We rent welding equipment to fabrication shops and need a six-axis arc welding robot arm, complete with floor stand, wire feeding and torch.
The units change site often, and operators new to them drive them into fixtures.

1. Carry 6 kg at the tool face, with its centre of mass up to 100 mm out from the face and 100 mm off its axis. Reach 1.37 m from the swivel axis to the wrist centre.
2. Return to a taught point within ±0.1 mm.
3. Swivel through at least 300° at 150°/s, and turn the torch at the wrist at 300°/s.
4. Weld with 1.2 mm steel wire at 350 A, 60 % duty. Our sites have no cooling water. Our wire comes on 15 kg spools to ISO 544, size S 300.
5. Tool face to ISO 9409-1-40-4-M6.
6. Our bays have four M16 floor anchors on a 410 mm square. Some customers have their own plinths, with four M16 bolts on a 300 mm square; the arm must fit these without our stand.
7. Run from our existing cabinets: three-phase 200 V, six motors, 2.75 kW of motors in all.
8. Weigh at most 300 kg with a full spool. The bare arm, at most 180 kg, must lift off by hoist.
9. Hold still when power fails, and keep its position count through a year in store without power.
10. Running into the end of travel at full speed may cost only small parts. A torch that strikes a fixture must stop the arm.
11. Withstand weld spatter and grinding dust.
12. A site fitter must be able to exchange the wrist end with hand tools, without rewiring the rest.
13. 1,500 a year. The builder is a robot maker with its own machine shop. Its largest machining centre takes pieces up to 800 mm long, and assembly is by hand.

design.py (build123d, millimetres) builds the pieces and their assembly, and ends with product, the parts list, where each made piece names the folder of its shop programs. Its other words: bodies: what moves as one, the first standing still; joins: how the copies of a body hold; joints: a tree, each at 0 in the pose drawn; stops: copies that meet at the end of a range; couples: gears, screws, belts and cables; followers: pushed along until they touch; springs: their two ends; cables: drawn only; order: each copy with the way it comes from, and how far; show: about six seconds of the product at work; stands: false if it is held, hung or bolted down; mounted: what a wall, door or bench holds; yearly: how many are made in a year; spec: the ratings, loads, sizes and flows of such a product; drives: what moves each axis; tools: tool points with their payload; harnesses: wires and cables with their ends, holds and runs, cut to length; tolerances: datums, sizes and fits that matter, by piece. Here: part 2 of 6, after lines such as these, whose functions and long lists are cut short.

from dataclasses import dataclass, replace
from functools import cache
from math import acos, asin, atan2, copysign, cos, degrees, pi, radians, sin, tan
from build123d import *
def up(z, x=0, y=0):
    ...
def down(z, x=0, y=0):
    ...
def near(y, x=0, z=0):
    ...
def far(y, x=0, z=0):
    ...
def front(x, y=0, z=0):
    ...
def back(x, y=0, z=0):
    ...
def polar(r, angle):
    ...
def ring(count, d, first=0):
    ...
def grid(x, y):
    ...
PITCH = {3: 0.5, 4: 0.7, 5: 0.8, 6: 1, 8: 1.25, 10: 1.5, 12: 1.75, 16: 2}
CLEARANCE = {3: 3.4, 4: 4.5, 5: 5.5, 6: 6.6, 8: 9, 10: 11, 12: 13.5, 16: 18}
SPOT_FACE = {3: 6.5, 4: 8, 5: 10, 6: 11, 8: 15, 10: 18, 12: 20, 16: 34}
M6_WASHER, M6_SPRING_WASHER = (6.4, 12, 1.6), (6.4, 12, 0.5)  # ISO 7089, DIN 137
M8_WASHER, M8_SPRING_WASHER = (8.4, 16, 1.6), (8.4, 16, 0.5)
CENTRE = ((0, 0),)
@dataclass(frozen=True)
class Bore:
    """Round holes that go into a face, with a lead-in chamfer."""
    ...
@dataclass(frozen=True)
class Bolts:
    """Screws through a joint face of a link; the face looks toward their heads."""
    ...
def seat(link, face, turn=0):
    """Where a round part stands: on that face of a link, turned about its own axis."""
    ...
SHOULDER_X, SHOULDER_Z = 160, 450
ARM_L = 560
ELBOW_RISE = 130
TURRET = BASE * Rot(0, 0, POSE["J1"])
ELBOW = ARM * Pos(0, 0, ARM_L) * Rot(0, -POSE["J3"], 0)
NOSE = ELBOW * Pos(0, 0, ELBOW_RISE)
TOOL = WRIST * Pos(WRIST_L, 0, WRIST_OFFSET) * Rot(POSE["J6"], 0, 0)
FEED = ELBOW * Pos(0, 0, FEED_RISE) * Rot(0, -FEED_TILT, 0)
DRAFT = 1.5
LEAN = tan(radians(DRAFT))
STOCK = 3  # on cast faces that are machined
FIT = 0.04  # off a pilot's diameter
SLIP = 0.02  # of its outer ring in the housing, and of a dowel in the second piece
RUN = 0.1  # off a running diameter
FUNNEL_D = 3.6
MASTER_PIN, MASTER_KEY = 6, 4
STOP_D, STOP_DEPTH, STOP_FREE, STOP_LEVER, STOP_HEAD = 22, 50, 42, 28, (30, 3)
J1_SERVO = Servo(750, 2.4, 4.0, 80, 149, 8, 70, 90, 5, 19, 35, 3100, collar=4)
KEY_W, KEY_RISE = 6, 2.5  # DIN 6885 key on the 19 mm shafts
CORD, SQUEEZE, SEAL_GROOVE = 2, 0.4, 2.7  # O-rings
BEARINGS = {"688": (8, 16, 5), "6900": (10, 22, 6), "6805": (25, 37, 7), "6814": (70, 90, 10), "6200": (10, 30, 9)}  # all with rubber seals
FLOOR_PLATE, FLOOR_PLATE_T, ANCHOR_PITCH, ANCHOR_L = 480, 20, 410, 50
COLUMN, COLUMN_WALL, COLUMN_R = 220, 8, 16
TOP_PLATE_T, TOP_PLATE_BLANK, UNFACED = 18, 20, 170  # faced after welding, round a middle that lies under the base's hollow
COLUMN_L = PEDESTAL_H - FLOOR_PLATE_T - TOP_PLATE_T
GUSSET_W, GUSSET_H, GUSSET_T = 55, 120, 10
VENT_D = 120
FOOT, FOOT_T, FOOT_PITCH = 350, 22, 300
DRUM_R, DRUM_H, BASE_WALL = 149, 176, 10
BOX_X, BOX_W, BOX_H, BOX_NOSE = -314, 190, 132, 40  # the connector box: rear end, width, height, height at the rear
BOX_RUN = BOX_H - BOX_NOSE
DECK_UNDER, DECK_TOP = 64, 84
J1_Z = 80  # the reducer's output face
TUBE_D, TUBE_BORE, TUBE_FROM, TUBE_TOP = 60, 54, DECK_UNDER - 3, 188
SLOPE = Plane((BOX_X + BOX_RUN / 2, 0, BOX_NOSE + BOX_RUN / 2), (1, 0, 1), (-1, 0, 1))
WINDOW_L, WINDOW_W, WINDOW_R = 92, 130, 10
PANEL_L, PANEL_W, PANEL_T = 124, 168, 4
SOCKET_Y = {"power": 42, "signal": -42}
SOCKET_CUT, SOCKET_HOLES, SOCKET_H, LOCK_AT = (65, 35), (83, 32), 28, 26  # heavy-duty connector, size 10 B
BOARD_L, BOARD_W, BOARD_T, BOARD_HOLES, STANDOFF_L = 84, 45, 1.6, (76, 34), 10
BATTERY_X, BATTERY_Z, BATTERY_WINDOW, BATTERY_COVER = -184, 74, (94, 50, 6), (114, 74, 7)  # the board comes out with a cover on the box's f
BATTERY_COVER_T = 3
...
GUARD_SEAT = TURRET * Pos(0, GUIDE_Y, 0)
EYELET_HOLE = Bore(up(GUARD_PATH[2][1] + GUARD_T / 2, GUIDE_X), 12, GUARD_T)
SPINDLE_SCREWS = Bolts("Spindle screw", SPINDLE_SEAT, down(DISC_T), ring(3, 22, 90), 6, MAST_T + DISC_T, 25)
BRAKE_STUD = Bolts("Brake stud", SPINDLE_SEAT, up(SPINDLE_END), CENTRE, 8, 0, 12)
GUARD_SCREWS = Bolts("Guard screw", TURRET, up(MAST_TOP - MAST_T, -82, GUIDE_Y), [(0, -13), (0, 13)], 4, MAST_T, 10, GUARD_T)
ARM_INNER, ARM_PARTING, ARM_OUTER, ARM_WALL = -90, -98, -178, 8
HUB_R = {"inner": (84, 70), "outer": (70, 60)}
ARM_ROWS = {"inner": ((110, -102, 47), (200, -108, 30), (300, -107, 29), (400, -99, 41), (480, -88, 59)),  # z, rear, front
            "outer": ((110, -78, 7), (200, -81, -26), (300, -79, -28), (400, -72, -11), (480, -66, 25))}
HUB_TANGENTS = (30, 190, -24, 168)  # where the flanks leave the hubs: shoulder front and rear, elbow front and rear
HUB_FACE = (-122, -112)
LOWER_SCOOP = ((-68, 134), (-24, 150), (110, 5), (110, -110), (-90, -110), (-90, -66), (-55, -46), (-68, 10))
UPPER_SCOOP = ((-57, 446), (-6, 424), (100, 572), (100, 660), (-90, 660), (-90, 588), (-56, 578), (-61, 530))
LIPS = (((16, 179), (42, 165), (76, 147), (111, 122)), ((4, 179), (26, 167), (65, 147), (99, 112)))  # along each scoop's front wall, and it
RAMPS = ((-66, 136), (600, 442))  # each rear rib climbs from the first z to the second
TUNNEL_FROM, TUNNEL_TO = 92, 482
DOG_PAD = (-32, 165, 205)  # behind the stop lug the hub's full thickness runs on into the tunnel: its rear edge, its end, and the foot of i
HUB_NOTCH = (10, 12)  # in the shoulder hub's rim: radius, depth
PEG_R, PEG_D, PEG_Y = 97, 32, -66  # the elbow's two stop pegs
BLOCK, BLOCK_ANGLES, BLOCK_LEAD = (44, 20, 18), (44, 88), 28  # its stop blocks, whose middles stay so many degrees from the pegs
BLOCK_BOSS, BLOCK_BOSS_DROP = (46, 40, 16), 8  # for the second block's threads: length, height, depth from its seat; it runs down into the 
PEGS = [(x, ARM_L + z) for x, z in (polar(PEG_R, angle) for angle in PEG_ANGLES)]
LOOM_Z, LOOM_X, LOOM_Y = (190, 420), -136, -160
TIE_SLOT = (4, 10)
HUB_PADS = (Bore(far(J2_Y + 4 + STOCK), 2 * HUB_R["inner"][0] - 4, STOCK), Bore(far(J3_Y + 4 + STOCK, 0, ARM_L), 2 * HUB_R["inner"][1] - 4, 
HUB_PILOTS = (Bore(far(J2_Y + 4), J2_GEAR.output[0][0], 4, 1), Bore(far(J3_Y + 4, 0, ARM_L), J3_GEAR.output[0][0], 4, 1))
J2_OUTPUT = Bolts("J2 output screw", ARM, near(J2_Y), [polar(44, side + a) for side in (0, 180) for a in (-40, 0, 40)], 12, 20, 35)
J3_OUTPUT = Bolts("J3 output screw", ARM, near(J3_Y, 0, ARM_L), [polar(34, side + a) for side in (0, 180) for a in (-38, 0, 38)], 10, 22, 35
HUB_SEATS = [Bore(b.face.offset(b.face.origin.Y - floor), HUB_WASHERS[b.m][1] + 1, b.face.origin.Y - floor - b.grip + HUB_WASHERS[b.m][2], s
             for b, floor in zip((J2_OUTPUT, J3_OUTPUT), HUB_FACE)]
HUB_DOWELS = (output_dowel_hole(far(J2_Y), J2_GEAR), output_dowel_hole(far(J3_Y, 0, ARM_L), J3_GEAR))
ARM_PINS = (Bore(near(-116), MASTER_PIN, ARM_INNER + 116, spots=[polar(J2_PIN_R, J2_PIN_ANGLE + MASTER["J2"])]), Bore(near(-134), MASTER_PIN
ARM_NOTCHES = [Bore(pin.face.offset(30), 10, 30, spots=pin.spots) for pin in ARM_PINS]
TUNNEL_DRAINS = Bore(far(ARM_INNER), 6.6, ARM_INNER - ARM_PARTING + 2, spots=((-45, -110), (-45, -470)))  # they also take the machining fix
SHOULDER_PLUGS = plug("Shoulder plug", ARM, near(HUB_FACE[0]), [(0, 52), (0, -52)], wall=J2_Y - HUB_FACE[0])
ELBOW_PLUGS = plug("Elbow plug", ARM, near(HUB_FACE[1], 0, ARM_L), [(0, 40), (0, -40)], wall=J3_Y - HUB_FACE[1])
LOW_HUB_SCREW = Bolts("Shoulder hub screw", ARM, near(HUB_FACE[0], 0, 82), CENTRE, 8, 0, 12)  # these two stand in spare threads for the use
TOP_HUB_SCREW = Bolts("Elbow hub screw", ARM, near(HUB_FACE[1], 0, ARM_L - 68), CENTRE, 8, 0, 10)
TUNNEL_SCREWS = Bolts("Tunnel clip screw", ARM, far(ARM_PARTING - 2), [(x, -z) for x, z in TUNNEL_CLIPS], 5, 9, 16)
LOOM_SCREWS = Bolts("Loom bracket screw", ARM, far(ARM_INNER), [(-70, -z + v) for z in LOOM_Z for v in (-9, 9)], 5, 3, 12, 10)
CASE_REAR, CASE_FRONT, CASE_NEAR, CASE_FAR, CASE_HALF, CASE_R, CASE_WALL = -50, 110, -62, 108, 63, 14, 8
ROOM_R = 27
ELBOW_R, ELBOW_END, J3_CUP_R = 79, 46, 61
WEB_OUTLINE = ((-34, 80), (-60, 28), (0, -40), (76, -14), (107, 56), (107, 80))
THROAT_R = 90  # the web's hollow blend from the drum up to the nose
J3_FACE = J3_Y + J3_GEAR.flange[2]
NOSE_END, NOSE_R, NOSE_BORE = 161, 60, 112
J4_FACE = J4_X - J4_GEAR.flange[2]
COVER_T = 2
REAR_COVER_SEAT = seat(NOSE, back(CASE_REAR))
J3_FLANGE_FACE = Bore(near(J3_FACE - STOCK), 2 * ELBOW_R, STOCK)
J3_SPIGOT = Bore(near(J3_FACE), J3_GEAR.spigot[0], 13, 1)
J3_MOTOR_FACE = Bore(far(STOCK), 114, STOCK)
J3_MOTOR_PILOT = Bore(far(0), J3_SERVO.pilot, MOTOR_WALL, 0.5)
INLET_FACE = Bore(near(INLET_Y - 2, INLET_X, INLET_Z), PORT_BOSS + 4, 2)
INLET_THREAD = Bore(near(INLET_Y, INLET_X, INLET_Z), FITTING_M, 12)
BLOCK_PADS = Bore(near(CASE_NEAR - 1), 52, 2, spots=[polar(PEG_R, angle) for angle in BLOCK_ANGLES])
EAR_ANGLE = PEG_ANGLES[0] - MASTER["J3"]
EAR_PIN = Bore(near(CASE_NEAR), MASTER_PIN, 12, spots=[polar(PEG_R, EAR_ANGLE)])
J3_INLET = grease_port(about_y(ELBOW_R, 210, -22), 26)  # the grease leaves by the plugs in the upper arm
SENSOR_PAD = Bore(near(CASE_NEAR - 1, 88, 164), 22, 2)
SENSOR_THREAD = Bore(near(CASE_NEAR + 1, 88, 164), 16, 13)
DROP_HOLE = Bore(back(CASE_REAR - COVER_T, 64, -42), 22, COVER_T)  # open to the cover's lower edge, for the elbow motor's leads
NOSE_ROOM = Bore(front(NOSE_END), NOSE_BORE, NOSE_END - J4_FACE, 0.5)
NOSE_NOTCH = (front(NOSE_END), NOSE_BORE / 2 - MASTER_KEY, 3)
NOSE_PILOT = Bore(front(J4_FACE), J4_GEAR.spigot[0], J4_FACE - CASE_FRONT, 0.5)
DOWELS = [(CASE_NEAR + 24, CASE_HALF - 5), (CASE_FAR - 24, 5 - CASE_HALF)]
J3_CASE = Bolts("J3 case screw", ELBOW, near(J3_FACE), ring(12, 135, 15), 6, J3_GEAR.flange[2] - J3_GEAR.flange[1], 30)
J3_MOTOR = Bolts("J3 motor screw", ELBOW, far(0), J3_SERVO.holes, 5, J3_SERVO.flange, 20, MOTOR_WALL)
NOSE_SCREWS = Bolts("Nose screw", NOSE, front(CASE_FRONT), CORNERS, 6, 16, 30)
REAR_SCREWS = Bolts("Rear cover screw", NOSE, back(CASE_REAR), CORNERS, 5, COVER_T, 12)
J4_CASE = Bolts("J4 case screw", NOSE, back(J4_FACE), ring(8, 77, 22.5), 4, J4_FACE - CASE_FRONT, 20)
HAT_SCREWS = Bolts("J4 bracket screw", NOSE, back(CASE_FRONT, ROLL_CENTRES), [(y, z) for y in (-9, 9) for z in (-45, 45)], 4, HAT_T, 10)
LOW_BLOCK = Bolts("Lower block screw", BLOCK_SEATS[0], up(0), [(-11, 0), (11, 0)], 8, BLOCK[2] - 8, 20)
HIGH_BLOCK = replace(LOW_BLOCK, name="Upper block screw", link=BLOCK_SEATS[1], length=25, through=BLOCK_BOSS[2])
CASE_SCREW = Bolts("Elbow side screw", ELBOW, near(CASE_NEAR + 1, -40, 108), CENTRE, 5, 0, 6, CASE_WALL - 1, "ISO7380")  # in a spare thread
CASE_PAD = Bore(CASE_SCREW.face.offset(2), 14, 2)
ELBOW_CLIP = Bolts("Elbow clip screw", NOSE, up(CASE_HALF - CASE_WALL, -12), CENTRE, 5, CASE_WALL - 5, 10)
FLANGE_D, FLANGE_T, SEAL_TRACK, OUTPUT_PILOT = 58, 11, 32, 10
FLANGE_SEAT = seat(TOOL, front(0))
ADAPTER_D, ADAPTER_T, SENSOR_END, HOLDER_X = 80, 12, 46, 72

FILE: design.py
TORCH_Z, CLAMP_FROM, CLAMP_TO, CLAMP_R, SHANK_D = 116, 175, 199, 29, 36
HOLDER_W, HOLDER_T = 38, 22
HOLDER_OUTLINE = ((HOLDER_X - 2, -44), (HOLDER_X - 2, 82), (CLAMP_FROM - 2, 82), (CLAMP_FROM - 2, 170), (CLAMP_TO, 170), (CLAMP_TO, 57), (127, 57), (112, 35), (HOLDER_X + HOLDER_T, 35), (HOLDER_X + HOLDER_T, -44))
LUG_L, LUG_W, SLIT = 2, 26, 2
LINER_D = 3.4  # the wire's coiled steel liner; the gas flows round it
BODY_END, BODY_THREAD, NUT_END, COLLAR_T = 228, 28, 240, 8
NECK_D, CONDUCTOR_D, NECK_BORE, NECK_BEND_AT, NECK_BEND_R, NECK_BEND, NECK_TAIL = 16, 13, 9, 260, 100, 24, 42
NECK_FROM, NECK_FLANGE, NECK_KEY, NECK_SEAL_AT = 206, (25, 6), (4, 8), 213  # the neck plugs in, keyed and sealed, and seats on its flange
NECK_PILOT = (18, 9)  # carries the key, so that the seal passes its slot untouched
NECK_SOCKET, DIFFUSER_STEM = (10, 15), 12  # M10 x 1
TIP_FLATS, DIFFUSER_FLATS = (6, 18), (9, 10)  # across, and length from the end
INSULATOR_L, NOZZLE_FROM, NOZZLE_END, NOZZLE_D, NOZZLE_M, DIFFUSER_END, TIP_L, STICK_OUT = 30, 16, 86, 22, 18, 54, 30, 22

HOLDER_SEAT = TOOL
SENSOR_SEAT = seat(TOOL, front(ADAPTER_T), 90)
TORCH_SEAT = seat(TOOL, front(0, 0, TORCH_Z), -90)
NECK_END = TORCH_SEAT * Pos(NECK_BEND_R, 0, NECK_BEND_AT) * Rot(0, NECK_BEND, 0) * Pos(-NECK_BEND_R, 0, NECK_TAIL)
FLANGE_DOWEL = Bore(up(0, 0, 20), 6, 8)
HOLDER_PILOT = Bore(back(HOLDER_X), 20, 4, 0.5)
CLAMP_BORE = Bore(front(CLAMP_TO + 1, 0, TORCH_Z), SHANK_D, CLAMP_TO - CLAMP_FROM + 4)
# Dowels clock the sensor on its adapter, the holder on the sensor and the torch in the holder
SMALL_DOWEL = (4, 10)
ADAPTER_PIN = Bore(front(ADAPTER_T, 0, 32), SMALL_DOWEL[0], SMALL_DOWEL[1] / 2 + 1)
HOLDER_PIN = Bore(back(HOLDER_X, 0, 18), SMALL_DOWEL[0], SMALL_DOWEL[1] / 2 + 1)
TORCH_PIN = Bore(front(CLAMP_TO, 0, TORCH_Z - 22), SMALL_DOWEL[0], CLAMP_TO - CLAMP_FROM)
ADAPTER_SCREWS = Bolts("Adapter screw", FLANGE_SEAT, up(0), ring(4, 40, 45), 6, 6, 16, FLANGE_T)
SENSOR_SCREWS = Bolts("Sensor screw", FLANGE_SEAT, up(ADAPTER_T), ring(4, 64, 45), 4, 22, 30, ADAPTER_T)
HOLDER_SCREWS = Bolts("Holder screw", TOOL, front(HOLDER_X), ring(4, 36, 45), 5, 14, 20)
CLAMP_SCREW = Bolts("Clamp screw", TOOL, near(SLIT / 2, (CLAMP_FROM + CLAMP_TO) / 2, TORCH_Z + CLAMP_R - 5), CENTRE, 5, 9, 20, LUG_W / 2 + 5)

# ---------------------------------------------------------------- Wire feeder: x runs along the wire
TRAY_FROM, TRAY_TO, TRAY_HALF, TRAY_TOP, TRAY_SKIRT, TRAY_T = -256, 104, 60, -54, -104, 3
TRAY_TIE = (-6, -38)  # where the feed motor's lead is tied down
TAB_FROM, TAB_Y = 110, -94  # carries the welding cable's clamp
SADDLE_FROM, SADDLE_TO = -44, 100  # along the elbow housing
SHIELD_FROM, SHIELD_TO, SHIELD_TOP, SHIELD_BOTTOM, SHIELD_T, SHIELD_DEPTH = -241, 16, 95, -76, 2, 150
SHIELD_LEG, SHIELD_ARCH = 28, 24  # its ends stand on the tray, and arch over the wire and the motor
VENT_COLUMNS, VENT_TOP, VENT = (-192, -139, -86, -33), 84, (42, 5, 10.5, 12)  # slot length, width, pitch, count
VENT_BAND = (4, 5)  # the rows that only the front column has
# Frame, lever and roll carrier are of laminate: only the wire, the rolls and the power block are live, and they lie behind a clear cover.
FRAME_FROM, FRAME_TO, FRAME_TOP, FRAME_Y, FRAME_NEAR, FRAME_FLOOR = 20, 134, 48, (22, 34), -34, -42
ENTRY_TO, ENTRY_TOP, POCKET_R = 31, 17, 8  # the frame's wall ahead of the rolls, which also stops the open lever
POWER_FROM, POWER_TO, POWER_Y, POWER_TOP, PIN_D, PIN_NOSE = 78, 112, (-24, 13), 12, 16, 68  # the block that clamps the torch's power pin
WELD_Z, CLEAR_TOP, CLEAR_T = -31, 46, 2
ROLL_X, ROLL_D, ROLL_W, ROLL_BORE, WIRE_D = 54, 40, 10, 22, 1.2
FEED_SHAFT_D, CARRIER_D, CARRIER_BACK, CARRIER_PIN = 10, 38, 20, (4, 30)
ROLL_Z, IDLER_Z = -ROLL_D / 2, BEARINGS["6200"][1] / 2
LEVER_PIVOT, LEVER_Y, LEVER_Z, FORK_Z, LEVER_END, LEVER_R, LEVER_OPEN = (32, 28), (6, 21), (20, 36), (40, 50), 108, 4, 25
SWING_PIVOT, SWING_OPEN, SWING_HEAD, SWING_SHANK, SWING_END, COLLAR_DROP = (100, 28), 50, 14, 7.8, 56, 1.5
SPRING = (1.6, 11, 5, 22, 17)  # wire, outside, coils, free, fitted: 80 N, which is 250 N on the wire
KNOB_H = 20
WIRE_GROOVE = (1.2, 1.8, 0.4)  # depth, mouth and floor of the feed roll's 60 degree vee
LINER, GUIDE_NOSE = (2, 4), 42  # the PTFE tube from the inlet to the wire guide
INLET_AT, INLET_L, INLET_D, INLET_T = -262, 66, 36, 5
INLET_BEND_R, INLET_BEND = 100, 40  # turns the conduit down, so that it passes the shoulder when the elbow folds back
PLUG_KNEE, PLUG_DROOP, PLUG_END = 200, 7, 276
PLUG_SLEEVE, PLUG_TIES, TIE_W = 50, (100, 160, 188), 5

SADDLE_SEAT = seat(NOSE, up(CASE_HALF))
ROLL_SEAT = seat(FEED, near(0, ROLL_X, ROLL_Z))
IDLER_SEAT = seat(FEED, near(0, ROLL_X, IDLER_Z))
SWING_SEAT = seat(FEED, up(SWING_PIVOT[1], SWING_PIVOT[0], sum(LEVER_Y) / 2))
VALVE_SEAT = seat(FEED, up(FRAME_TOP, 50, sum(FRAME_Y) / 2))
PLUG_SEAT = seat(FEED, front(0))
PLUG_TAIL = seat(FEED * Pos(PLUG_KNEE, 0, 0) * Rot(0, PLUG_DROOP, 0), front(0))
INLET_SEAT = seat(FEED, back(INLET_AT))
PIN_BORE = Bore(front(POWER_TO), PIN_D, POWER_TO - POWER_FROM, 0.5)
SHAFT_HOLE = Bore(near(FRAME_Y[0], ROLL_X, ROLL_Z), 20, FRAME_Y[1] - FRAME_Y[0])
SADDLE_SCREWS = Bolts("Saddle screw", NOSE, up(CASE_HALF, 40), grid(70, 56), 6, TRAY_T, 10, CASE_WALL)
NEAR_TRAY = Bolts("Near tray screw", FEED, near(TRAY_T - TRAY_HALF), [(-40, -90), (60, -90)], 6, TRAY_T, 16, TRAY_T)
FAR_TRAY = replace(NEAR_TRAY, name="Far tray screw", face=far(TRAY_HALF - TRAY_T), spots=[(x, -z) for x, z in NEAR_TRAY.spots])
SHIELD_SCREWS = Bolts("Shield screw", FEED, near(-TRAY_HALF), [(x, -69) for x in (-220, -150, -85)], 5, SHIELD_T, 12, TRAY_T, "ISO7380")
FRAME_SCREWS = Bolts("Frame screw", FEED, down(TRAY_TOP), [(25.5, 22), (25.5, -28), (122, -28)], 5, TRAY_T, 16)
FEED_MOTOR = Bolts("Feed motor screw", FEED, near(FRAME_Y[1], ROLL_X, ROLL_Z), ring(3, 40, 90), 4, 7, 16)
PIVOT_SCREWS = Bolts("Pivot screw", FEED, near(FRAME_Y[0]), (LEVER_PIVOT, SWING_PIVOT), 6, 16, 27, FRAME_Y[1] - FRAME_Y[0], "ISO7379")
ROLL_SCREWS = Bolts("Feed roll screw", ROLL_SEAT, up(-ROLL_W / 2), ring(3, 30), 3, ROLL_W, 16)
POWER_SCREWS = Bolts("Power block screw", FEED, near(POWER_Y[1], 0, -16), [(POWER_FROM + 6, 0), (POWER_TO - 6, 0)], 6, POWER_Y[1] - POWER_Y[0], 50)
PIN_SCREW = Bolts("Power pin screw", FEED, up(-SLIT / 2, (POWER_FROM + POWER_TO) / 2, -15), CENTRE, 6, POWER_TOP + SLIT / 2, 25)
CLEAR_SCREWS = Bolts("Roll cover screw", FEED, near(FRAME_NEAR, 0, (TRAY_TOP + FRAME_FLOOR) / 2), [(42, 0), (96, 0)], 4, CLEAR_T, 10, standard="ISO7380")
WELD_CLIP = Bolts("Weld clip screw", FEED, down(TRAY_TOP, TAB_FROM + 10, TAB_Y + 12), CENTRE, 5, TRAY_T, 12)
IDLER_SCREW = Bolts("Idler screw", FEED, near(LEVER_Y[0], ROLL_X, IDLER_Z), CENTRE, 6, LEVER_Y[0] + BEARINGS["6200"][2] / 2 + M6_WASHER[2], 20, LEVER_Y[1] - LEVER_Y[0])
VALVE_SCREWS = Bolts("Valve screw", VALVE_SEAT, up(0), [(-17, 0), (17, 0)], 4, 4, 10)
INLET_SCREWS = Bolts("Inlet bracket screw", FEED, up(TRAY_TOP, -232), [(0, -14), (0, 14)], 6, INLET_T, 16, TRAY_T)
WELD_SCREW = Bolts("Weld terminal screw", FEED, front(POWER_TO, 0, WELD_Z), CENTRE, 8, M8_WASHER[2] + M8_SPRING_WASHER[2], 16)


# ---------------------------------------------------------------- Features that the pieces share
LOW = (Align.CENTER, Align.CENTER, Align.MIN)
HIGH = (Align.CENTER, Align.CENTER, Align.MAX)


def cut(*bores):
    for b in bores:
        with Locations(b.face), Locations(*b.spots):
            Cylinder(b.d / 2, b.depth, align=HIGH, mode=Mode.SUBTRACT)
            if b.lead:
                Cone(b.d / 2, b.d / 2 + b.lead, b.lead, align=HIGH, mode=Mode.SUBTRACT)


def tap(*patterns):
    for b in patterns:
        cut(Bore(b.face, b.m, b.thread_depth, spots=b.spots))
        if not b.through:
            cut(Bore(b.face, b.m - PITCH[b.m], b.drill_depth, spots=b.spots))


def drill(*patterns):
    cut(*[b.holes() for b in patterns])


def skim(face, length, width, height, corner=0):
    """Takes off what stands above a face."""
    extrude(rounded(face, length, width, corner), height, mode=Mode.SUBTRACT)


def boss(face, r, height, mode=Mode.ADD):
    """A drafted round that rises from a face."""
    with Locations(face):
        Cone(r, r - height * LEAN, height, align=LOW, mode=mode)


def hollow(face, r, depth):
    """A drafted round pocket."""
    with Locations(face):
        Cone(r - depth * LEAN, r, depth, align=HIGH, mode=Mode.SUBTRACT)


def rounded(face, length, width, corner=0, at=(0, 0)):
    with BuildSketch(face) as sketch, Locations(at):
        RectangleRounded(length, width, corner) if corner else Rectangle(length, width)
    return sketch.sketch


def outline(face, points, corner=0):
    turning = sum(a[0] * b[1] - a[1] * b[0] for a, b in zip(points, [*points[1:], points[0]]))
    with BuildSketch(face) as sketch:
        Polygon(*(points if turning > 0 else points[::-1]), align=None)
        if corner:
            fillet(sketch.vertices(), corner)
    return sketch.sketch


def crowned(face, u0, u1, v0, v1, corner):
    """A rounded rectangle whose two u sides lean in from the parting at v = 0."""
    with BuildSketch(face) as sketch:
        Polygon((u0 - v0 * LEAN, v0), (u1 + v0 * LEAN, v0), (u1, 0), (u1 - v1 * LEAN, v1), (u0 + v1 * LEAN, v1), (u0, 0), align=None)
        if corner:
            fillet([v for v in sketch.vertices() if abs(v.Y) > 1], corner)
    return sketch.sketch


def steps(start, sizes, edge=0.5, inside=False):
    """The (radius, z) line along stepped diameters, each given with its end; outer corners are chamfered, and the step down from a fit is a cone."""
    way, line, z = -1 if inside else 1, [], start
    for k, (d, end) in enumerate(sizes):
        before = d and (k == 0 or way * (d - sizes[k - 1][0]) > 2 * edge)
        after = d and (k == len(sizes) - 1 or way * (d - sizes[k + 1][0]) > 2 * edge)
        line += [(d / 2 - way * edge, z), (d / 2, z + edge)] if before and edge else [(d / 2, z)]
        line += [(d / 2, end - edge), (d / 2 - way * edge, end)] if after and edge else [(d / 2, end)]
        if k + 1 < len(sizes) and 0 < way * (d - sizes[k + 1][0]) < 0.3:
            line[-1] = (d / 2, end - 1)
        z = end
    return line


def bores(start, sizes, edge=0.5):
    return steps(start, sizes, edge, inside=True)


def funnel(bore, mouth, way):
    """The (radius, z) line from a bore's mouth down the 60 degree cone that leads the welding wire in."""
    return [(FUNNEL_D / 2, mouth), (bore / 2, mouth + way * (FUNNEL_D - bore) / 2 / tan(radians(30)))]


def turned(outside, inside=None, mode=Mode.ADD):
    """A body of revolution about z between two (radius, z) lines."""
    inside = inside or [(0, outside[0][1]), (0, outside[-1][1])]
    revolve(outline(Plane.XZ, [*outside, *inside[::-1]]), Axis.Z, mode=mode)


def spanner_flats(across, length, end):
    """Two flats that run back from the end of a turned piece."""
    for face in (front(across / 2, 0, end), back(-across / 2, 0, end)):
        skim(face, 40, 2 * length, 10)


def notch(face, r, depth):
    """A mastering notch, from that radius outward along the face's x."""
    with BuildSketch(face) as slot, Locations((r + 10, 0)):
        SlotCenterToCenter(20, MASTER_KEY)
    extrude(slot.sketch, -depth, mode=Mode.SUBTRACT)


def seal_groove(d, z):
    """For an O-ring on a spigot of that diameter."""
    start, end = z - SEAL_GROOVE / 2, z + SEAL_GROOVE / 2
    turned(steps(start, [(d + 2, end)], 0), bores(start, [(d - 2 * (CORD - SQUEEZE), end)], 0), Mode.SUBTRACT)


def coil(size):
    """The room that a coil spring takes, as fitted."""
    wire, outside, _, _, fitted = size
    with BuildPart() as spring:
        turned(steps(0, [(outside, fitted)], 0), bores(0, [(outside - 2 * wire, fitted)], 0))
    return spring.part


def keyway(r, start, end):
    with Locations((0, 0, start)):
        Box(r + KEY_RISE + 0.3, KEY_W, end - start, align=(Align.MIN, Align.CENTER, Align.MIN), mode=Mode.SUBTRACT)


def flank(module, teeth, backlash):
    """(radius, half angle) at the root and at three points of an involute tooth of 20 degrees."""
    pitch = module * teeth / 2
    base, root, tip = pitch * cos(radians(20)), pitch - 1.25 * module, pitch + module
    involute = lambda r: tan(acos(base / r)) - acos(base / r)
    half = lambda r: degrees((pi * module / 2 - backlash) / (2 * pitch) + involute(pitch) - involute(r))
    low = max(base, root + 0.1 * module)
    return [(root, half(low)), *[(r, half(r)) for r in (low, (low + tip) / 2, tip)]]


def toothed(face, teeth, side, first=0):
    """A wheel's outline from one flank; the first tooth stands at that angle."""
    rising, falling = ([polar(r, first + way * a) for r, a in side] for way in (-1, 1))
    with BuildLine(mode=Mode.PRIVATE) as tooth:
        Line(*rising[:2])
        ThreePointArc(*rising[1:])
        Line(rising[-1], falling[-1])
        ThreePointArc(*falling[1:])
        Line(*falling[:2])
        Line(falling[0], polar(side[0][0], first + 360 / teeth - side[0][1]))
    with BuildSketch(face) as sketch:
        add(Face(Wire([edge.rotate(Axis.Z, 360 * k / teeth) for k in range(teeth) for edge in tooth.edges()])))
    return sketch.sketch


def spur(module, teeth, start, end, first=0):
    extrude(toothed(up(start), teeth, flank(module, teeth, 0.08 * module), first), end - start, dir=(0, 0, 1))


def folded(face, path, t):
    """The section of a sheet along the middle line of its right-angled bends; the inner radius is its thickness."""
    with BuildSketch(face) as sketch:
        with BuildLine():
            sides, ways = [], [(Vector(b) - Vector(a)).normalized() for a, b in zip(path, path[1:])]
            for hand in (1, -1):
                normals = [Vector(-w.Y, w.X) * hand * t / 2 for w in ways]
                sides.append([Vector(path[0]) + normals[0], *[Vector(p) + a + b for p, a, b in zip(path[1:], normals, normals[1:])], Vector(path[-1]) + normals[-1]])
            Polyline(*sides[0], *sides[1][::-1], close=True)
        make_face()
        for k, (a, b) in enumerate(zip(ways, ways[1:])):
            inner = 0 if a.cross(b).Z > 0 else 1
            for side, r in ((inner, t), (1 - inner, 2 * t)):
                fillet(sketch.vertices().sort_by_distance(sides[side][k + 1])[0], r)
    return sketch.sketch


def edges_between(part, test):
    """The edges whose middle passes a test on x, y and z."""
    return [e for e in part.edges() if test(*(e @ 0.5))]


# ---------------------------------------------------------------- Pedestal
def make_floor_plate():
    with BuildPart() as plate:
        extrude(rounded(up(0), FLOOR_PLATE, FLOOR_PLATE, 10), FLOOR_PLATE_T)
        cut(Bore(up(FLOOR_PLATE_T), 20, FLOOR_PLATE_T, spots=grid(ANCHOR_PITCH, ANCHOR_PITCH)), Bore(up(FLOOR_PLATE_T), VENT_D, FLOOR_PLATE_T))
    return plate.part


def make_column():
    with BuildPart() as column:
        extrude(rounded(up(0), COLUMN, COLUMN, COLUMN_R), COLUMN_L)
        skim(up(0), COLUMN - 2 * COLUMN_WALL, COLUMN - 2 * COLUMN_WALL, COLUMN_L, COLUMN_R - COLUMN_WALL)
    return column.part


def make_top_plate():
    with BuildPart() as plate:
        extrude(rounded(up(0), FOOT, FOOT, 10), TOP_PLATE_T)
        extrude(rounded(up(0), UNFACED, UNFACED), TOP_PLATE_BLANK)
        cut(Bore(up(TOP_PLATE_T), FOOT_HOLES.d, TOP_PLATE_T, spots=FOOT_HOLES.spots), Bore(up(TOP_PLATE_BLANK), VENT_D, TOP_PLATE_BLANK), PLATE_DOWELS)
    return plate.part


def make_gusset():
    with BuildPart() as gusset:
        extrude(outline(up(0), [(10, 0), (GUSSET_W, 0), (GUSSET_W, 12), (12, GUSSET_H), (0, GUSSET_H), (0, 10)]), GUSSET_T)
    return gusset.part


# ---------------------------------------------------------------- Base
@cache
def base_body():
    """The base as cast, without its cored room."""
    with BuildPart() as box:
        extrude(rounded(up(-STOCK), -BOX_X - 60, BOX_W, 8, (BOX_X / 2 - 30, 0)), BOX_H + STOCK, taper=DRAFT)
        split(bisect_by=SLOPE.offset(2), keep=Keep.BOTTOM)
        fillet(edges_between(box, lambda x, y, z: abs(z - BOX_H) < 0.1 and x > BOX_X + BOX_RUN), 5)
    with BuildPart() as base:
        extrude(rounded(up(-STOCK), FOOT, FOOT, 16), FOOT_T + STOCK, taper=DRAFT)
        fillet(base.edges().group_by(Axis.Z)[-1], 3)
        boss(up(0), DRUM_R, DRUM_H)
        fillet(edges_between(base, lambda x, y, z: abs(z - FOOT_T) < 0.1 and (x * x + y * y) ** 0.5 < DRUM_R + 1), 8)
        add(box.part)
        hollow(up(DRUM_H), DRUM_R - DRUM_H * LEAN - BASE_WALL, DRUM_H - DECK_TOP - STOCK)
        fillet(edges_between(base, lambda x, y, z: abs(z - DECK_TOP - STOCK) < 0.1 and (x * x + y * y) ** 0.5 < DRUM_R - BASE_WALL), 6)
    return base.part


@cache
def base_core():
    """The cable room under the deck and in the connector box, with its print; it meets the mould's wall in the battery's window."""
    with BuildPart() as core:
        length = -BOX_X - BASE_WALL - 100
        extrude(rounded(up(BASE_WALL - 2), length, BOX_W - 2 * BASE_WALL, 6, (-100 - length / 2, 0)), BOX_H - 2 * BASE_WALL + 2, taper=DRAFT)
        split(bisect_by=SLOPE.offset(-BASE_WALL), keep=Keep.BOTTOM)
        with Locations(up(DECK_UNDER - STOCK - 2)):
            Cylinder(DRUM_R - 1, BOX_H, align=LOW, mode=Mode.SUBTRACT)
        extrude(rounded(up(BOX_H, (STOP_BOSS[0] - STOP_BOSS[1]) / 2 - STOP_R), *STOP_BOSS[:2], 16), -STOP_BOSS[2], taper=DRAFT, mode=Mode.SUBTRACT)
        extrude(rounded(BATTERY_FACE, *BATTERY_WINDOW), -BASE_WALL - 1, taper=-DRAFT)
        r = DRUM_R - BASE_WALL
        turned([(r - 3, -30), (r, -STOCK), (r - 2, DECK_UNDER - STOCK - 6), (r - 8, DECK_UNDER - STOCK)])
    return core.part


def make_base():
    with BuildPart() as base:
        add(base_body())
        add(base_core(), mode=Mode.SUBTRACT)
        skim(down(0), 800, 800, STOCK)
        skim(SLOPE, 170, BOX_W + 10, 4)
        skim(SLOPE.offset(-BASE_WALL - 1), WINDOW_L, WINDOW_W, BASE_WALL + 1, WINDOW_R)
        cut(DECK_FACE, DECK_PILOT, DECK_BACK, DECK_DRAINS, TUBE_SEAT, FOOT_SEATS, FOOT_HOLES, FOOT_DOWELS, STOP_PAD, STOP_SEAT, STOP_AIR, BOX_PAD, *EARTH_PADS)
        cut(J1_DOWEL, *J1_INLET, J1_RISER, J1_OUTLET_HOLE, BASE_PIN, BASE_CLIP.seats(3))
        drill(J1_OUTPUT, BASE_CLIP)
        tap(PANEL_SCREWS, BATTERY_SCREWS, BOX_SCREW, EARTH_SCREW, MOTOR_EARTH)
    return base.part


STOP_PIN = steps(-STOP_DEPTH, [(STOP_D + 0.03, STOP_FREE), (STOP_HEAD[0], STOP_FREE + STOP_HEAD[1])], 0.3)


def make_stop_pin():
    """Bears the drives' peak torque, and bends at 22 to 35 kN. The 225 J of the arm at full speed and load bend it some 17 degrees; it is then drawn by its head and renewed"""
    with BuildPart() as pin:
        turned(STOP_PIN)
    return pin.part


CENTRE_TUBE = (steps(TUBE_FROM, [(TUBE_D + 8, DECK_UNDER), (TUBE_D + 0.06, J1_Z), (TUBE_D - RUN, TUBE_TOP)]), bores(TUBE_FROM, [(TUBE_BORE, TUBE_TOP)], 1))


def make_centre_tube():
    """Guards the harness through the swivel gear, and is the track of its lip seal"""
    with BuildPart() as tube:
        turned(*CENTRE_TUBE)
    return tube.part


def make_connector_panel():
    with BuildPart() as panel:
        extrude(rounded(up(0), PANEL_L, PANEL_W, 5), PANEL_T)
        for y in SOCKET_Y.values():
            skim(up(0, 0, y), *SOCKET_CUT, PANEL_T, 2)
        drill(PANEL_SCREWS.on(PANEL_SEAT))
        tap(SOCKET_SCREWS)
    return panel.part


STANDOFF_HOLES = Bore(up(BATTERY_COVER_T), 4.2, BATTERY_COVER_T, spots=grid(*BOARD_HOLES))

def make_battery_cover():
    """Carries the battery board, and is laid down on its lead to change the cells, with the controller off"""
    with BuildPart() as cover:
        extrude(rounded(up(0), *BATTERY_COVER), BATTERY_COVER_T)
        cut(STANDOFF_HOLES)
        drill(BATTERY_SCREWS.on(BATTERY_SEAT))
    return cover.part


def make_battery_board():
    """Keeps the six encoders counting while the controller is off"""
    with BuildPart() as board:
        extrude(rounded(up(0), BOARD_L, BOARD_W), BOARD_T)
        cut(Bore(up(BOARD_T), 3.2, BOARD_T, spots=BOARD_SCREWS.spots), *[Bore(up(BOARD_T, *spot), 2.6, BOARD_T, spots=CELL_PEGS) for spot in CELLS])
    return board.part


def label(size):
    with BuildPart() as plate:
        extrude(rounded(up(0), *size[2:], 3), PLATE_T)
    return plate.part


def make_rating_plate():
    return label(RATING_PLATE)


def make_number_plate():
    return label(NUMBER_PLATE)


# ---------------------------------------------------------------- Turret
def neck(inset=0, rows=NECK_ROWS):
    loft([crowned(up(z), x0 + inset, x1 - inset, y0 + inset, y1 - inset, corner - inset) for z, x0, x1, y0, y1, corner in rows])


def stop_web(angle, mode=Mode.ADD):
    """Runs out from the barrel to a stop pin of the shoulder."""
    with BuildSketch(near(0, SHOULDER_X, SHOULDER_Z)) as web, Locations(polar(DOG_R - 20, angle)):
        SlotCenterToCenter(44, STOP_WEB, rotation=angle)
    for height in (-J2_FACE - 1, -STOP_WEB_END):
        extrude(web.sketch, height, taper=DRAFT, mode=mode)


@cache
def turret_body():
    """The turret as cast, without its cored rooms; the mould parts at y = 0."""
    with BuildPart() as rear:
        side = rounded(near(0), REAR_FRONT - REAR_X, REAR_TOP + 6 - RIM_FROM + 2, 7, ((REAR_X + REAR_FRONT) / 2, (REAR_TOP + 6 + RIM_FROM - 2) / 2))
        extrude(side, REAR_W / 2, both=True, taper=DRAFT)
    with BuildPart() as turret:
        turned([(84, TURRET_FACE - 6), (114, TURRET_FACE - STOCK), (116, 144), (129, 152), (130, RIM_FROM - 3), (RIM_R, RIM_FROM), (RIM_R, RIM_TO - 4), (RIM_R - 3, RIM_TO + 1), (RIM_R - 10, RIM_TO + 4), (30, RIM_TO + 18)])
        add(rear.part)
        neck()
        boss(near(0, SHOULDER_X, SHOULDER_Z), BARREL_R, STOCK - J2_FACE)
        boss(far(0, SHOULDER_X, SHOULDER_Z), BARREL_R, BARREL_END)
        fillet(turret.faces().filter_by(Plane.XZ).filter_by(lambda f: abs(f.center().Y - BARREL_END) < 0.1).edges(), 8)
        for angle in J2_STOP_ANGLES:
            stop_web(angle)
        with BuildSketch(near(0, SHOULDER_X, SHOULDER_Z)) as lug, Locations(polar(J2_PIN_R - 10, J2_PIN_ANGLE)):
            SlotCenterToCenter(20, 20, rotation=J2_PIN_ANGLE)
        extrude(lug.sketch, STOCK - J2_FACE, taper=DRAFT)
        extrude(lug.sketch, -4, taper=DRAFT)
        boss(near(-30, PORT_X, PORT_Z), PORT_BOSS / 2 + 1, -PORT_Y - 28)
        boss(near(-20, NECK_BOSS_X, NECK_BOSS_Z), 12, -NECK_BOSS_Y - 18)
        extrude(rounded(far(0, SERVICE_X, SERVICE_Z), SERVICE_COVER[0] + 4, SERVICE_COVER[1] + 4, 10), SERVICE_Y + STOCK, taper=DRAFT)
        for side, thickness in ((SWIVEL_DOG, SWIVEL_DOG_T), (SWIVEL_ROOT, SWIVEL_ROOT_T)):
            extrude(outline(near(0), side), thickness / 2, both=True, taper=DRAFT)
        hollow(far(BARREL_END, SHOULDER_X, SHOULDER_Z), J2_CUP_R, BARREL_END - STOCK)
        extrude(rounded(far(0, SHOULDER_X, SHOULDER_Z + EYE_BOSS_R + 6), EYE_PAD.d, 12, 3), BARREL_END - 8, taper=DRAFT)
        hollow(near(J2_FACE - STOCK, SHOULDER_X, SHOULDER_Z), J2_SPIGOT.d / 2 - STOCK, J2_SPIGOT.depth)
        hollow(near(J2_FACE, SHOULDER_X, SHOULDER_Z), 69, -MOTOR_WALL - J2_FACE)
    return turret.part


@cache
def turret_cores():
    """The cable room with its prints under the hood and in the service window, and the gear room with its print below."""
    floor = TURRET_FLOOR + STOCK
    with BuildPart() as room:
        turned([(RIM_R - TURRET_WALL - 22, floor), (RIM_R - TURRET_WALL, floor + 8), (RIM_R - TURRET_WALL, RIM_TO - 9), (RIM_R - TURRET_WALL - 4, RIM_TO - 5), (30, RIM_TO + 8)])
        length = REAR_FRONT - REAR_X - 2 * TURRET_WALL
        extrude(rounded(up(floor + 7), length, REAR_W - 2 * TURRET_WALL, 8, ((REAR_X + REAR_FRONT) / 2, 0)), REAR_TOP - floor - 7 - TURRET_WALL)
        neck(TURRET_WALL, [(220, *NECK_ROWS[0][1:]), NECK_ROWS[1], (340, *NECK_ROWS[2][1:])])
        extrude(crowned(up(floor + 1, HATCH_X), -HATCH_L / 2 - 2, HATCH_L / 2 + 2, -HATCH_W / 2, HATCH_W / 2, 8), REAR_TOP - floor + 2)
        print_side = rounded(near(0), HATCH_L + 4, 34, 0, (HATCH_X, REAR_TOP + 16))
        extrude(print_side, HATCH_W / 2, both=True, taper=DRAFT)
        extrude(rounded(far(10, SERVICE_X, SERVICE_Z), SERVICE_WINDOW[0] + 3, SERVICE_WINDOW[1] + 3, 10), SERVICE_Y + 12, taper=DRAFT)
        stop_web(J2_STOP_ANGLES[1], Mode.SUBTRACT)
        extrude(outline(near(0), SWIVEL_ROOT), SWIVEL_ROOT_T / 2, both=True, taper=DRAFT, mode=Mode.SUBTRACT)
        for x, y in POST_SPOTS:
            extrude(rounded(up(POST_PAD.face.origin.Z, POST_X + x, y + copysign(POST_D / 2, y)), POST_D + 2, 2 * POST_D, POST_D / 2), -POST_BOSS, taper=DRAFT, mode=Mode.SUBTRACT)
    with BuildPart() as gears:
        turned([(30, TURRET_FACE - 36), (J1_SPIGOT.d / 2 - 4, TURRET_FACE - 30), (J1_SPIGOT.d / 2 - 4, TURRET_FACE + J1_SPIGOT.depth - STOCK),
                (GEAR_ROOM.d / 2 - STOCK, TURRET_FACE + J1_SPIGOT.depth - STOCK), (GEAR_ROOM.d / 2 - STOCK, GEAR_ROOM_TOP - STOCK)])
    return room.part, gears.part


def make_turret():
    with BuildPart() as turret:
        add(turret_body())
        add(turret_cores(), mode=Mode.SUBTRACT)
        skim(up(REAR_TOP, DECK_EDGE - 100), 200, REAR_W + 60, 8)
        skim(up(TURRET_FLOOR, J1_MOTOR_X), *J1_MOTOR_PAD[:2], 12, J1_MOTOR_PAD[2])
        skim(SIDE_SCREWS.face, *SIDE_FACE)
        cut(TURRET_UNDER, J1_SPIGOT, GEAR_ROOM, WHEEL_BEARING, WHEEL_RELIEF, J1_SEAL, TUBE_HOLE, J1_MOTOR_PILOT, PINION_ROOM, POST_PAD, EYE_PAD, LEAD_PAD, LEAD_HOLE, J2_GREASE_PAD)
        cut(J2_FLANGE_FACE, J2_SPIGOT, J2_MOTOR_FACE, J2_MOTOR_PILOT, J2_STOP_PADS, J2_STOP_SEATS, J2_STOP_AIR, PORT_FACE, PORT_THREAD, PORT_WAY, SIDE_HOLE, FLOOR_DRAINS)
        cut(*J1_OUTLET, SKIRT_PIN, BARREL_PIN, NECK_BOSS_PAD)
        skim(far(SERVICE_Y, SERVICE_X, SERVICE_Z), SERVICE_COVER[0] + 90, SERVICE_COVER[1], STOCK)
        tap(J1_CASE, J1_MOTOR, J2_CASE, J2_MOTOR, DECK_EYES, BARREL_EYE, HOOD_SCREWS, MAST_SCREWS, SIDE_SCREWS, J2_GREASE, NECK_SCREW, SERVICE_SCREWS.on(TURRET))
    return turret.part


PINION_BLANK = steps(0, [(SWIVEL_MODULE * (PINION_TEETH + 2) - FIT, PINION_W), (PINION_HUB, PINION_L)])
PINION_SCREW = Bore(front(PINION_HUB / 2, 0, (PINION_W + PINION_L) / 2), 5, PINION_HUB / 2)


def make_swivel_pinion():
    """Case-hardened; keyed to the swivel motor, and seated against its shaft's shoulder"""
    with BuildPart() as pinion:
        spur(SWIVEL_MODULE, PINION_TEETH, 0, PINION_L)
        turned(PINION_BLANK, mode=Mode.INTERSECT)
        turned(bores(0, [(J1_SERVO.shaft, PINION_L)]), mode=Mode.SUBTRACT)
        keyway(J1_SERVO.shaft / 2, 0, PINION_L)
        cut(PINION_SCREW)
    return pinion.part


HOOD_L, HOOD_MIDDLE = DECK_EDGE - 1 - HOOD_X, (DECK_EDGE - 1 + HOOD_X) / 2


@cache
def hood_body():
    with BuildPart() as dome:
        extrude(rounded(up(0, HOOD_MIDDLE), HOOD_L, HOOD_W, 10), HOOD_TOP, taper=DRAFT)
        split(bisect_by=hood_slope(0), keep=Keep.BOTTOM)
        fillet(edges_between(dome, lambda x, y, z: z > HOOD_KNEE - 4 and abs(z - HOOD_TOP / 2) > 1 and (z > HOOD_TOP - 0.1 or abs(hood_slope(0).to_local_coords(Vector(x, y, z)).Z) < 0.1)), 6)
    with BuildPart() as hood:
        extrude(rounded(up(-2), DECK_EDGE - HOOD_FOOT_X, HOOD_FOOT_W, 6, ((DECK_EDGE + HOOD_FOOT_X) / 2, 0)), HOOD_FOOT_T + 2, taper=DRAFT)
        add(dome.part)
    with BuildPart() as ribs:
        for way in (-1, 1):
            extrude(rounded(up(1), DECK_EDGE - 2 - HOOD_X, RIB_T + 4, 2, ((DECK_EDGE - 2 + HOOD_X) / 2, way * (HOOD_FOOT_W - RIB_T - 6) / 2)), RIB_H, taper=DRAFT)
        extrude(rounded(up(1), RIB_T + 4, HOOD_FOOT_W - 8, 2, (DECK_EDGE - 5 - RIB_T / 2, 0)), RIB_H - 6, taper=DRAFT)
        split(bisect_by=Plane((RIB_FROM, 0, HOOD_FOOT_T), (0, 1, 0), (-1, 0, 1)), keep=Keep.BOTTOM)
    with BuildPart() as whole:
        add([hood.part, ribs.part])
    return whole.part


@cache
def hood_core():
    """The motor's room, with its print below."""
    mouth = rounded(up(-2, HOOD_MIDDLE), HOOD_L - 2 * HOOD_WALL, HOOD_W - 2 * HOOD_WALL, 6)
    with BuildPart() as core:
        extrude(mouth, HOOD_TOP + 2 - HOOD_WALL, taper=DRAFT)
        extrude(mouth, -30, taper=5)
        split(bisect_by=hood_slope(-HOOD_WALL), keep=Keep.BOTTOM)
    return core.part


def hood_slope(offset):
    return Plane((HOOD_X, 0, HOOD_KNEE), (0, 1, 0), (HOOD_KNEE - HOOD_TOP, 0, HOOD_RIDGE - HOOD_X)).offset(offset)


def make_motor_hood():
    screws = HOOD_SCREWS.on(HOOD_SEAT)
    with BuildPart() as hood:
        add(hood_body())
        add(hood_core(), mode=Mode.SUBTRACT)
        skim(down(0), 600, 600, 3)
        cut(screws.holes(), screws.seats(2))
    return hood.part


def make_side_plate():
    with BuildPart() as plate:
        extrude(rounded(up(0), SIDE_L, SIDE_H, 4), SIDE_T)
        cut(Bore(up(SIDE_T, SIDE_HOLE.face.origin.X - SIDE_X), 20.5, SIDE_T))
        drill(SIDE_SCREWS.on(SIDE_SEAT))
    return plate.part


def make_service_cover():
    """The harness is clamped to it outside the turret, and goes in with it"""
    with BuildPart() as cover:
        extrude(rounded(up(0), SERVICE_COVER[0], SERVICE_COVER[1] - 2, 8), SIDE_T)
        drill(SERVICE_SCREWS, TURRET_CLIP)
    return cover.part


POST = (steps(0, [(POST_D, POST_H)], 1), bores(0, [(CLEARANCE[POST_SCREW.m], POST_SCREW.grip), (SPOT_FACE[POST_SCREW.m], POST_H)]))


def make_transport_post():
    """The shipping brace bolts on here; for lifting, an eye bolt takes its place."""
    with BuildPart() as post:
        turned(*POST)
    return post.part


def make_reel_mast():
    height = MAST_TOP - REAR_TOP
    path = [(MAST_FOOT, MAST_T / 2), (MAST_Y + MAST_T / 2, MAST_T / 2), (MAST_Y + MAST_T / 2, height - MAST_T / 2), (MAST_REACH, height - MAST_T / 2)]
    with BuildPart() as mast:
        extrude(folded(front(0), path, MAST_T), 250, both=True)
        extrude(outline(near(0), MAST_OUTLINE), 250, both=True, mode=Mode.INTERSECT)
        drill(MAST_SCREWS.on(MAST_SEAT), SPINDLE_SCREWS.on(MAST_SEAT), GUARD_SCREWS.on(MAST_SEAT))
        cut(Bore(up(height, GUIDE_X, GUIDE_Y), 16.5, MAST_T))
    return mast.part


SPINDLE = steps(DISC_T, [(SPINDLE_D - RUN, SPINDLE_END)], 1)


def make_reel_spindle():
    with BuildPart() as spindle:
        turned(SPINDLE)
        tap(SPINDLE_SCREWS, BRAKE_STUD)
    return spindle.part


def make_brake_disc():
    with BuildPart() as disc:
        Cylinder(DISC_D / 2, DISC_T, align=LOW)
        drill(SPINDLE_SCREWS)
    return disc.part


def make_brake_spring():
    return coil(BRAKE_SPRING)


def guide(d, length, nose, bore):
    """A threaded socket for the wire conduit's fitting, with an M16 stem for its nut."""
    m, depth = CONDUIT_THREAD[0], CONDUIT_THREAD[1] + 4
    return ([(7, -18), (8, -17), (8, 0), (d / 2 - 1, 0), (d / 2, 1), (d / 2, length - nose), (11, length)], [(bore / 2, -18), (bore / 2, length - depth), (m / 2, length - depth), (m / 2, length)])


CONDUIT_POST, WIRE_INLET = guide(GUIDE_D, GUIDE_H, 12, 8), guide(INLET_D, INLET_L, 24, LINER[1] + 0.2)


def make_conduit_post():
    with BuildPart() as post:
        turned(*CONDUIT_POST)
    return post.part


def make_reel_guard():
    with BuildPart() as guard:
        extrude(folded(near(0), GUARD_PATH, GUARD_T), GUARD_W / 2, both=True)
        cut(EYELET_HOLE)
        tap(GUARD_SCREWS.on(GUARD_SEAT))
    return guard.part


# ---------------------------------------------------------------- Upper arm
def arm_outline(y, level, inset=0):
    """Two hubs and the bowed flanks between them."""
    low, high = (r - inset for r in HUB_R[level])
    a, b, c, d = HUB_TANGENTS
    top = lambda angle: Vector(polar(high, angle)) + Vector(0, ARM_L)
    with BuildSketch(near(y)) as sketch:
        with BuildLine():
            ThreePointArc(polar(low, b), polar(low, -90), polar(low, a))
            Spline(polar(low, a), *[(x - inset, z) for z, _, x in ARM_ROWS[level]], top(c), tangents=[polar(1, a + 90), polar(1, c + 90)])
            ThreePointArc(top(c), top(90), top(d))
            Spline(top(d), *[(x + inset, z) for z, x, _ in ARM_ROWS[level][::-1]], polar(low, b), tangents=[polar(1, d + 90), polar(1, b + 90)])
        make_face()
    return sketch.sketch


@cache
def upper_arm_body():
    """The upper arm as cast, without its tunnel."""
    with BuildPart() as arm:
        loft([arm_outline(ARM_INNER, "inner", 3), arm_outline(ARM_PARTING, "inner"), arm_outline(ARM_OUTER, "outer")], ruled=True)
        fillet(arm.faces().sort_by(Axis.Y)[0].edges(), 7)
        for scoop, floor, lip, (foot, top) in zip((LOWER_SCOOP, UPPER_SCOOP), HUB_FACE, LIPS, RAMPS):
            extrude(outline(near(floor), scoop, 9), floor - ARM_OUTER + 2, taper=-DRAFT, mode=Mode.SUBTRACT)
            corner, along = Vector(scoop[1][0], 0, scoop[1][1]), Vector(scoop[2][0] - scoop[1][0], 0, scoop[2][1] - scoop[1][1]).normalized()
            with BuildSketch(Plane(corner, along, along.cross(Vector(0, -1, 0)))) as land:
                with BuildLine():
                    Spline(*lip)
                    Polyline(lip[-1], (lip[-1][0] + 30, -floor), (lip[-1][0] + 30, lip[0][1]), lip[0])
                make_face()
            extrude(land.sketch, 14, both=True, mode=Mode.SUBTRACT)
            beyond = foot + (foot - top) / 4
            ramp = [(ARM_OUTER - 1, top), (floor - 3, foot), (floor - 3, beyond), (ARM_OUTER - 1, beyond)]
            extrude(outline(front(0), ramp), 150, both=True, mode=Mode.SUBTRACT)
        for pad in HUB_PADS:
            height = pad.face.origin.Y - ARM_INNER + 1
            boss(pad.face.offset(-height), pad.d / 2 - 3, height)
        extrude(rounded(far(ARM_INNER - 1, 0, DOG_R), *DOG, 8), DOG_Y - ARM_INNER + 1, taper=DRAFT)
        fillet(edges_between(arm, lambda x, y, z: abs(y - ARM_INNER) < 0.1 and abs(x) < DOG[0] / 2 + 1 and abs(z - DOG_R) < DOG[1] / 2 + 1), DOG_ROOT)
        hollow(near(HUB_FACE[0], 0, -HUB_R["inner"][0]), *HUB_NOTCH)
        for x, z in PEGS:
            boss(far(ARM_INNER - 1, x, z), PEG_D / 2 + 0.5, PEG_Y - ARM_INNER + 1)
    return arm.part


def tunnel_outline(y, level, short):
    rows = [(z, x0 + ARM_WALL + 1, x1 - ARM_WALL - 3) for z, x0, x1 in ARM_ROWS[level]]
    rows[0], rows[-1] = (TUNNEL_FROM + short, *rows[0][1:]), (TUNNEL_TO - short, *rows[-1][1:])
    with BuildSketch(near(y)) as sketch:
        with BuildLine():
            ahead = Spline(*[(x, z) for z, _, x in rows])
            behind = Spline(*[(x, z) for z, x, _ in rows[::-1]])
            Line(ahead @ 1, behind @ 0)
            Line(behind @ 1, ahead @ 0)
        make_face()
    return sketch.sketch


@cache
def upper_arm_core():
    """The harness tunnel; its ends are the prints."""
    rear, top, foot = DOG_PAD
    with BuildPart() as core:
        loft([tunnel_outline(ARM_PARTING - 2, "inner", 0), tunnel_outline(ARM_OUTER + ARM_WALL, "outer", 3)], ruled=True)
        extrude(outline(front(rear), [(ARM_INNER, 0), (HUB_FACE[0], 0), (HUB_FACE[0], top), (ARM_PARTING - 2, foot), (ARM_INNER, foot)]), 100, mode=Mode.SUBTRACT)
    return core.part


def make_upper_arm():
    with BuildPart() as arm:
        add(upper_arm_body())
        add(upper_arm_core(), mode=Mode.SUBTRACT)
        cut(*HUB_PADS, *HUB_PILOTS, *HUB_SEATS, *HUB_DOWELS, *ARM_PINS, *ARM_NOTCHES, TUNNEL_DRAINS, TUNNEL_SCREWS.seats(1))
        drill(J2_OUTPUT, J3_OUTPUT, TUNNEL_SCREWS)
        tap(SHOULDER_PLUGS, ELBOW_PLUGS, LOOM_SCREWS, LOW_HUB_SCREW, TOP_HUB_SCREW)
    return arm.part


def make_loom_bracket():
    """The welding leads are tied to its outer leg."""
    t = LOOM_SCREWS.grip
    with BuildPart() as bracket:
        extrude(folded(up(0), [(-58, ARM_INNER + t / 2), (LOOM_X + 18, ARM_INNER + t / 2), (LOOM_X + 18, LOOM_Y - 18)], t), 17, both=True)
        for way in (-1, 1):
            skim(front(LOOM_X, LOOM_Y + way * 9), *TIE_SLOT, 30, 1)
        cut(Bore(far(ARM_INNER + t), CLEARANCE[5], t, spots=[(x, v + LOOM_Z[0]) for x, v in LOOM_SCREWS.spots[:2]]))
    return bracket.part


# ---------------------------------------------------------------- Elbow housing
def case_section(x, inset, corner):
    """Across the housing; its top and bottom lean in from the parting at y = 0."""
    face = Plane((x, 0, ELBOW_RISE), (0, 0, 1), (-1, 0, 0))
    return crowned(face, inset - CASE_HALF - STOCK, CASE_HALF + STOCK - inset, CASE_NEAR + inset, CASE_FAR - inset, corner)


def case_room(x):
    return rounded(front(x, (CASE_NEAR + CASE_FAR) / 2, ELBOW_RISE), CASE_FAR - CASE_NEAR - 2 * CASE_WALL, 2 * (CASE_HALF - CASE_WALL), ROOM_R)


@cache
def elbow_body():
    """The elbow housing as cast, without its cored room; the mould parts at y = 0."""
    with BuildPart() as elbow:
        extrude(case_section(CASE_REAR - 10, 0, CASE_R), CASE_FRONT - CASE_REAR + 20, dir=(1, 0, 0))
        extrude(crowned(up(0), CASE_REAR - STOCK - 2, CASE_FRONT + STOCK + 2, -120, 120, 0), 250, mode=Mode.INTERSECT)
        with BuildSketch(near(0)) as web:
            with BuildLine():
                Polyline(*WEB_OUTLINE[4:], *WEB_OUTLINE[:4])
                RadiusArc(*WEB_OUTLINE[3:5], THROAT_R)
            make_face()
            fillet(web.vertices(), 8)
        extrude(web.sketch, -CASE_NEAR - 0.5, dir=(0, -1, 0), taper=DRAFT)
        extrude(web.sketch, ELBOW_END - 6, dir=(0, 1, 0), taper=DRAFT)
        boss(near(0), ELBOW_R, STOCK - J3_FACE)
        boss(far(0), ELBOW_R, ELBOW_END)
        with BuildSketch(near(0)) as ear, Locations(polar(PEG_R - 10, EAR_ANGLE)):
            SlotCenterToCenter(20, 18, rotation=EAR_ANGLE)
        extrude(ear.sketch, -CASE_NEAR - 0.5, taper=DRAFT)
        extrude(ear.sketch, -6, taper=DRAFT)
        hollow(near(CASE_NEAR - 1), ELBOW_R + 1.5, J3_FACE - STOCK - CASE_NEAR + 1)
        hollow(near(CASE_NEAR - 1, ELBOW_R, -4), 12, J3_FACE - STOCK - CASE_NEAR + 1)
        hollow(near(J3_FACE - STOCK), J3_SPIGOT.d / 2 - STOCK, J3_SPIGOT.depth)
        hollow(near(J3_FACE), 54, -MOTOR_WALL - J3_FACE)
        hollow(far(ELBOW_END), J3_CUP_R, ELBOW_END - STOCK)
    return elbow.part


@cache
def elbow_core():
    """The room of the roll drive, with a print at each end."""
    with BuildPart() as core:
        extrude(case_room(CASE_REAR - 40), CASE_FRONT - CASE_REAR + 80)
        extrude(rounded(far(CASE_NEAR + 1, *polar(PEG_R, BLOCK_ANGLES[1])), *BLOCK_BOSS[:2], 8, (0, BLOCK_BOSS_DROP)), BLOCK_BOSS[2], taper=DRAFT, mode=Mode.SUBTRACT)
    return core.part


def dowel_holes(face, play=0):
    return Bore(face, 4 + play, 8, spots=[(y, z * face.z_dir.X) for y, z in DOWELS])

def make_elbow_housing():
    with BuildPart() as elbow:
        add(elbow_body())
        add(elbow_core(), mode=Mode.SUBTRACT)
        skim(front(CASE_FRONT, 0, ELBOW_RISE - 8), 260, 2 * CASE_HALF + 24, 8)
        skim(back(CASE_REAR, 0, ELBOW_RISE + 6), 260, 2 * CASE_HALF + 20, 8)
        skim(up(ELBOW_RISE + CASE_HALF), 260, 260, 8)
        cut(J3_FLANGE_FACE, J3_SPIGOT, J3_MOTOR_FACE, J3_MOTOR_PILOT, INLET_FACE, INLET_THREAD, BLOCK_PADS, SENSOR_PAD, SENSOR_THREAD, CASE_PAD, EAR_PIN, *J3_INLET)
        cut(dowel_holes(front(CASE_FRONT, 0, ELBOW_RISE)), ELBOW_CLIP.on(ELBOW).holes(), ELBOW_CLIP.on(ELBOW).seats(5))
        tap(J3_CASE, J3_MOTOR, CASE_SCREW, *[b.on(ELBOW) for b in (NOSE_SCREWS, REAR_SCREWS, LOW_BLOCK, HIGH_BLOCK, SADDLE_SCREWS)])
    return elbow.part


@cache
def nose_body():
    width, middle = CASE_FAR - CASE_NEAR, (CASE_NEAR + CASE_FAR) / 2
    with BuildPart() as nose:
        loft([rounded(front(CASE_FRONT - STOCK, middle), width + 1, 2 * CASE_HALF + 1, CASE_R), rounded(front(J4_FACE, middle), width - 1, 2 * CASE_HALF - 1, CASE_R),
              rounded(front(J4_FACE + 8, middle - 5), width - 12, 2 * CASE_HALF - 2, 40), rounded(front(NOSE_END), 2 * NOSE_R + 1, 2 * NOSE_R + 1, NOSE_R - 9)], ruled=True)
        hollow(front(NOSE_END), NOSE_BORE / 2 - 2, NOSE_END - J4_FACE - STOCK)
    return nose.part


def make_elbow_nose():
    with BuildPart() as nose:
        add(nose_body())
        skim(back(CASE_FRONT), 260, 260, STOCK)
        notch(*NOSE_NOTCH)
        cut(NOSE_ROOM, NOSE_PILOT, NOSE_SCREWS.seats(NOSE_END - CASE_FRONT - NOSE_SCREWS.grip), dowel_holes(back(CASE_FRONT), SLIP))
        drill(NOSE_SCREWS, J4_CASE)
        tap(HAT_SCREWS)
    return nose.part


def drop_slot(face, width):
    """A U round the elbow motor's leads that runs down to the rear cover's edge."""
    length = CASE_HALF - 1 + DROP_HOLE.face.origin.Z
    with BuildSketch(face) as slot:
        Circle(width / 2)
        Rectangle(width, length, align=(Align.CENTER, Align.MIN))
    return slot.sketch


def make_rear_cover():
    with BuildPart() as cover:
        extrude(rounded(up(0, (CASE_NEAR + CASE_FAR) / 2), CASE_FAR - CASE_NEAR - 2, 2 * CASE_HALF - 2, CASE_R), COVER_T)
        extrude(drop_slot(Plane(REAR_SCREWS.face.location.inverse() * DROP_HOLE.face.location), DROP_HOLE.d), -COVER_T, mode=Mode.SUBTRACT)
        drill(REAR_SCREWS.on(REAR_COVER_SEAT))
    return cover.part
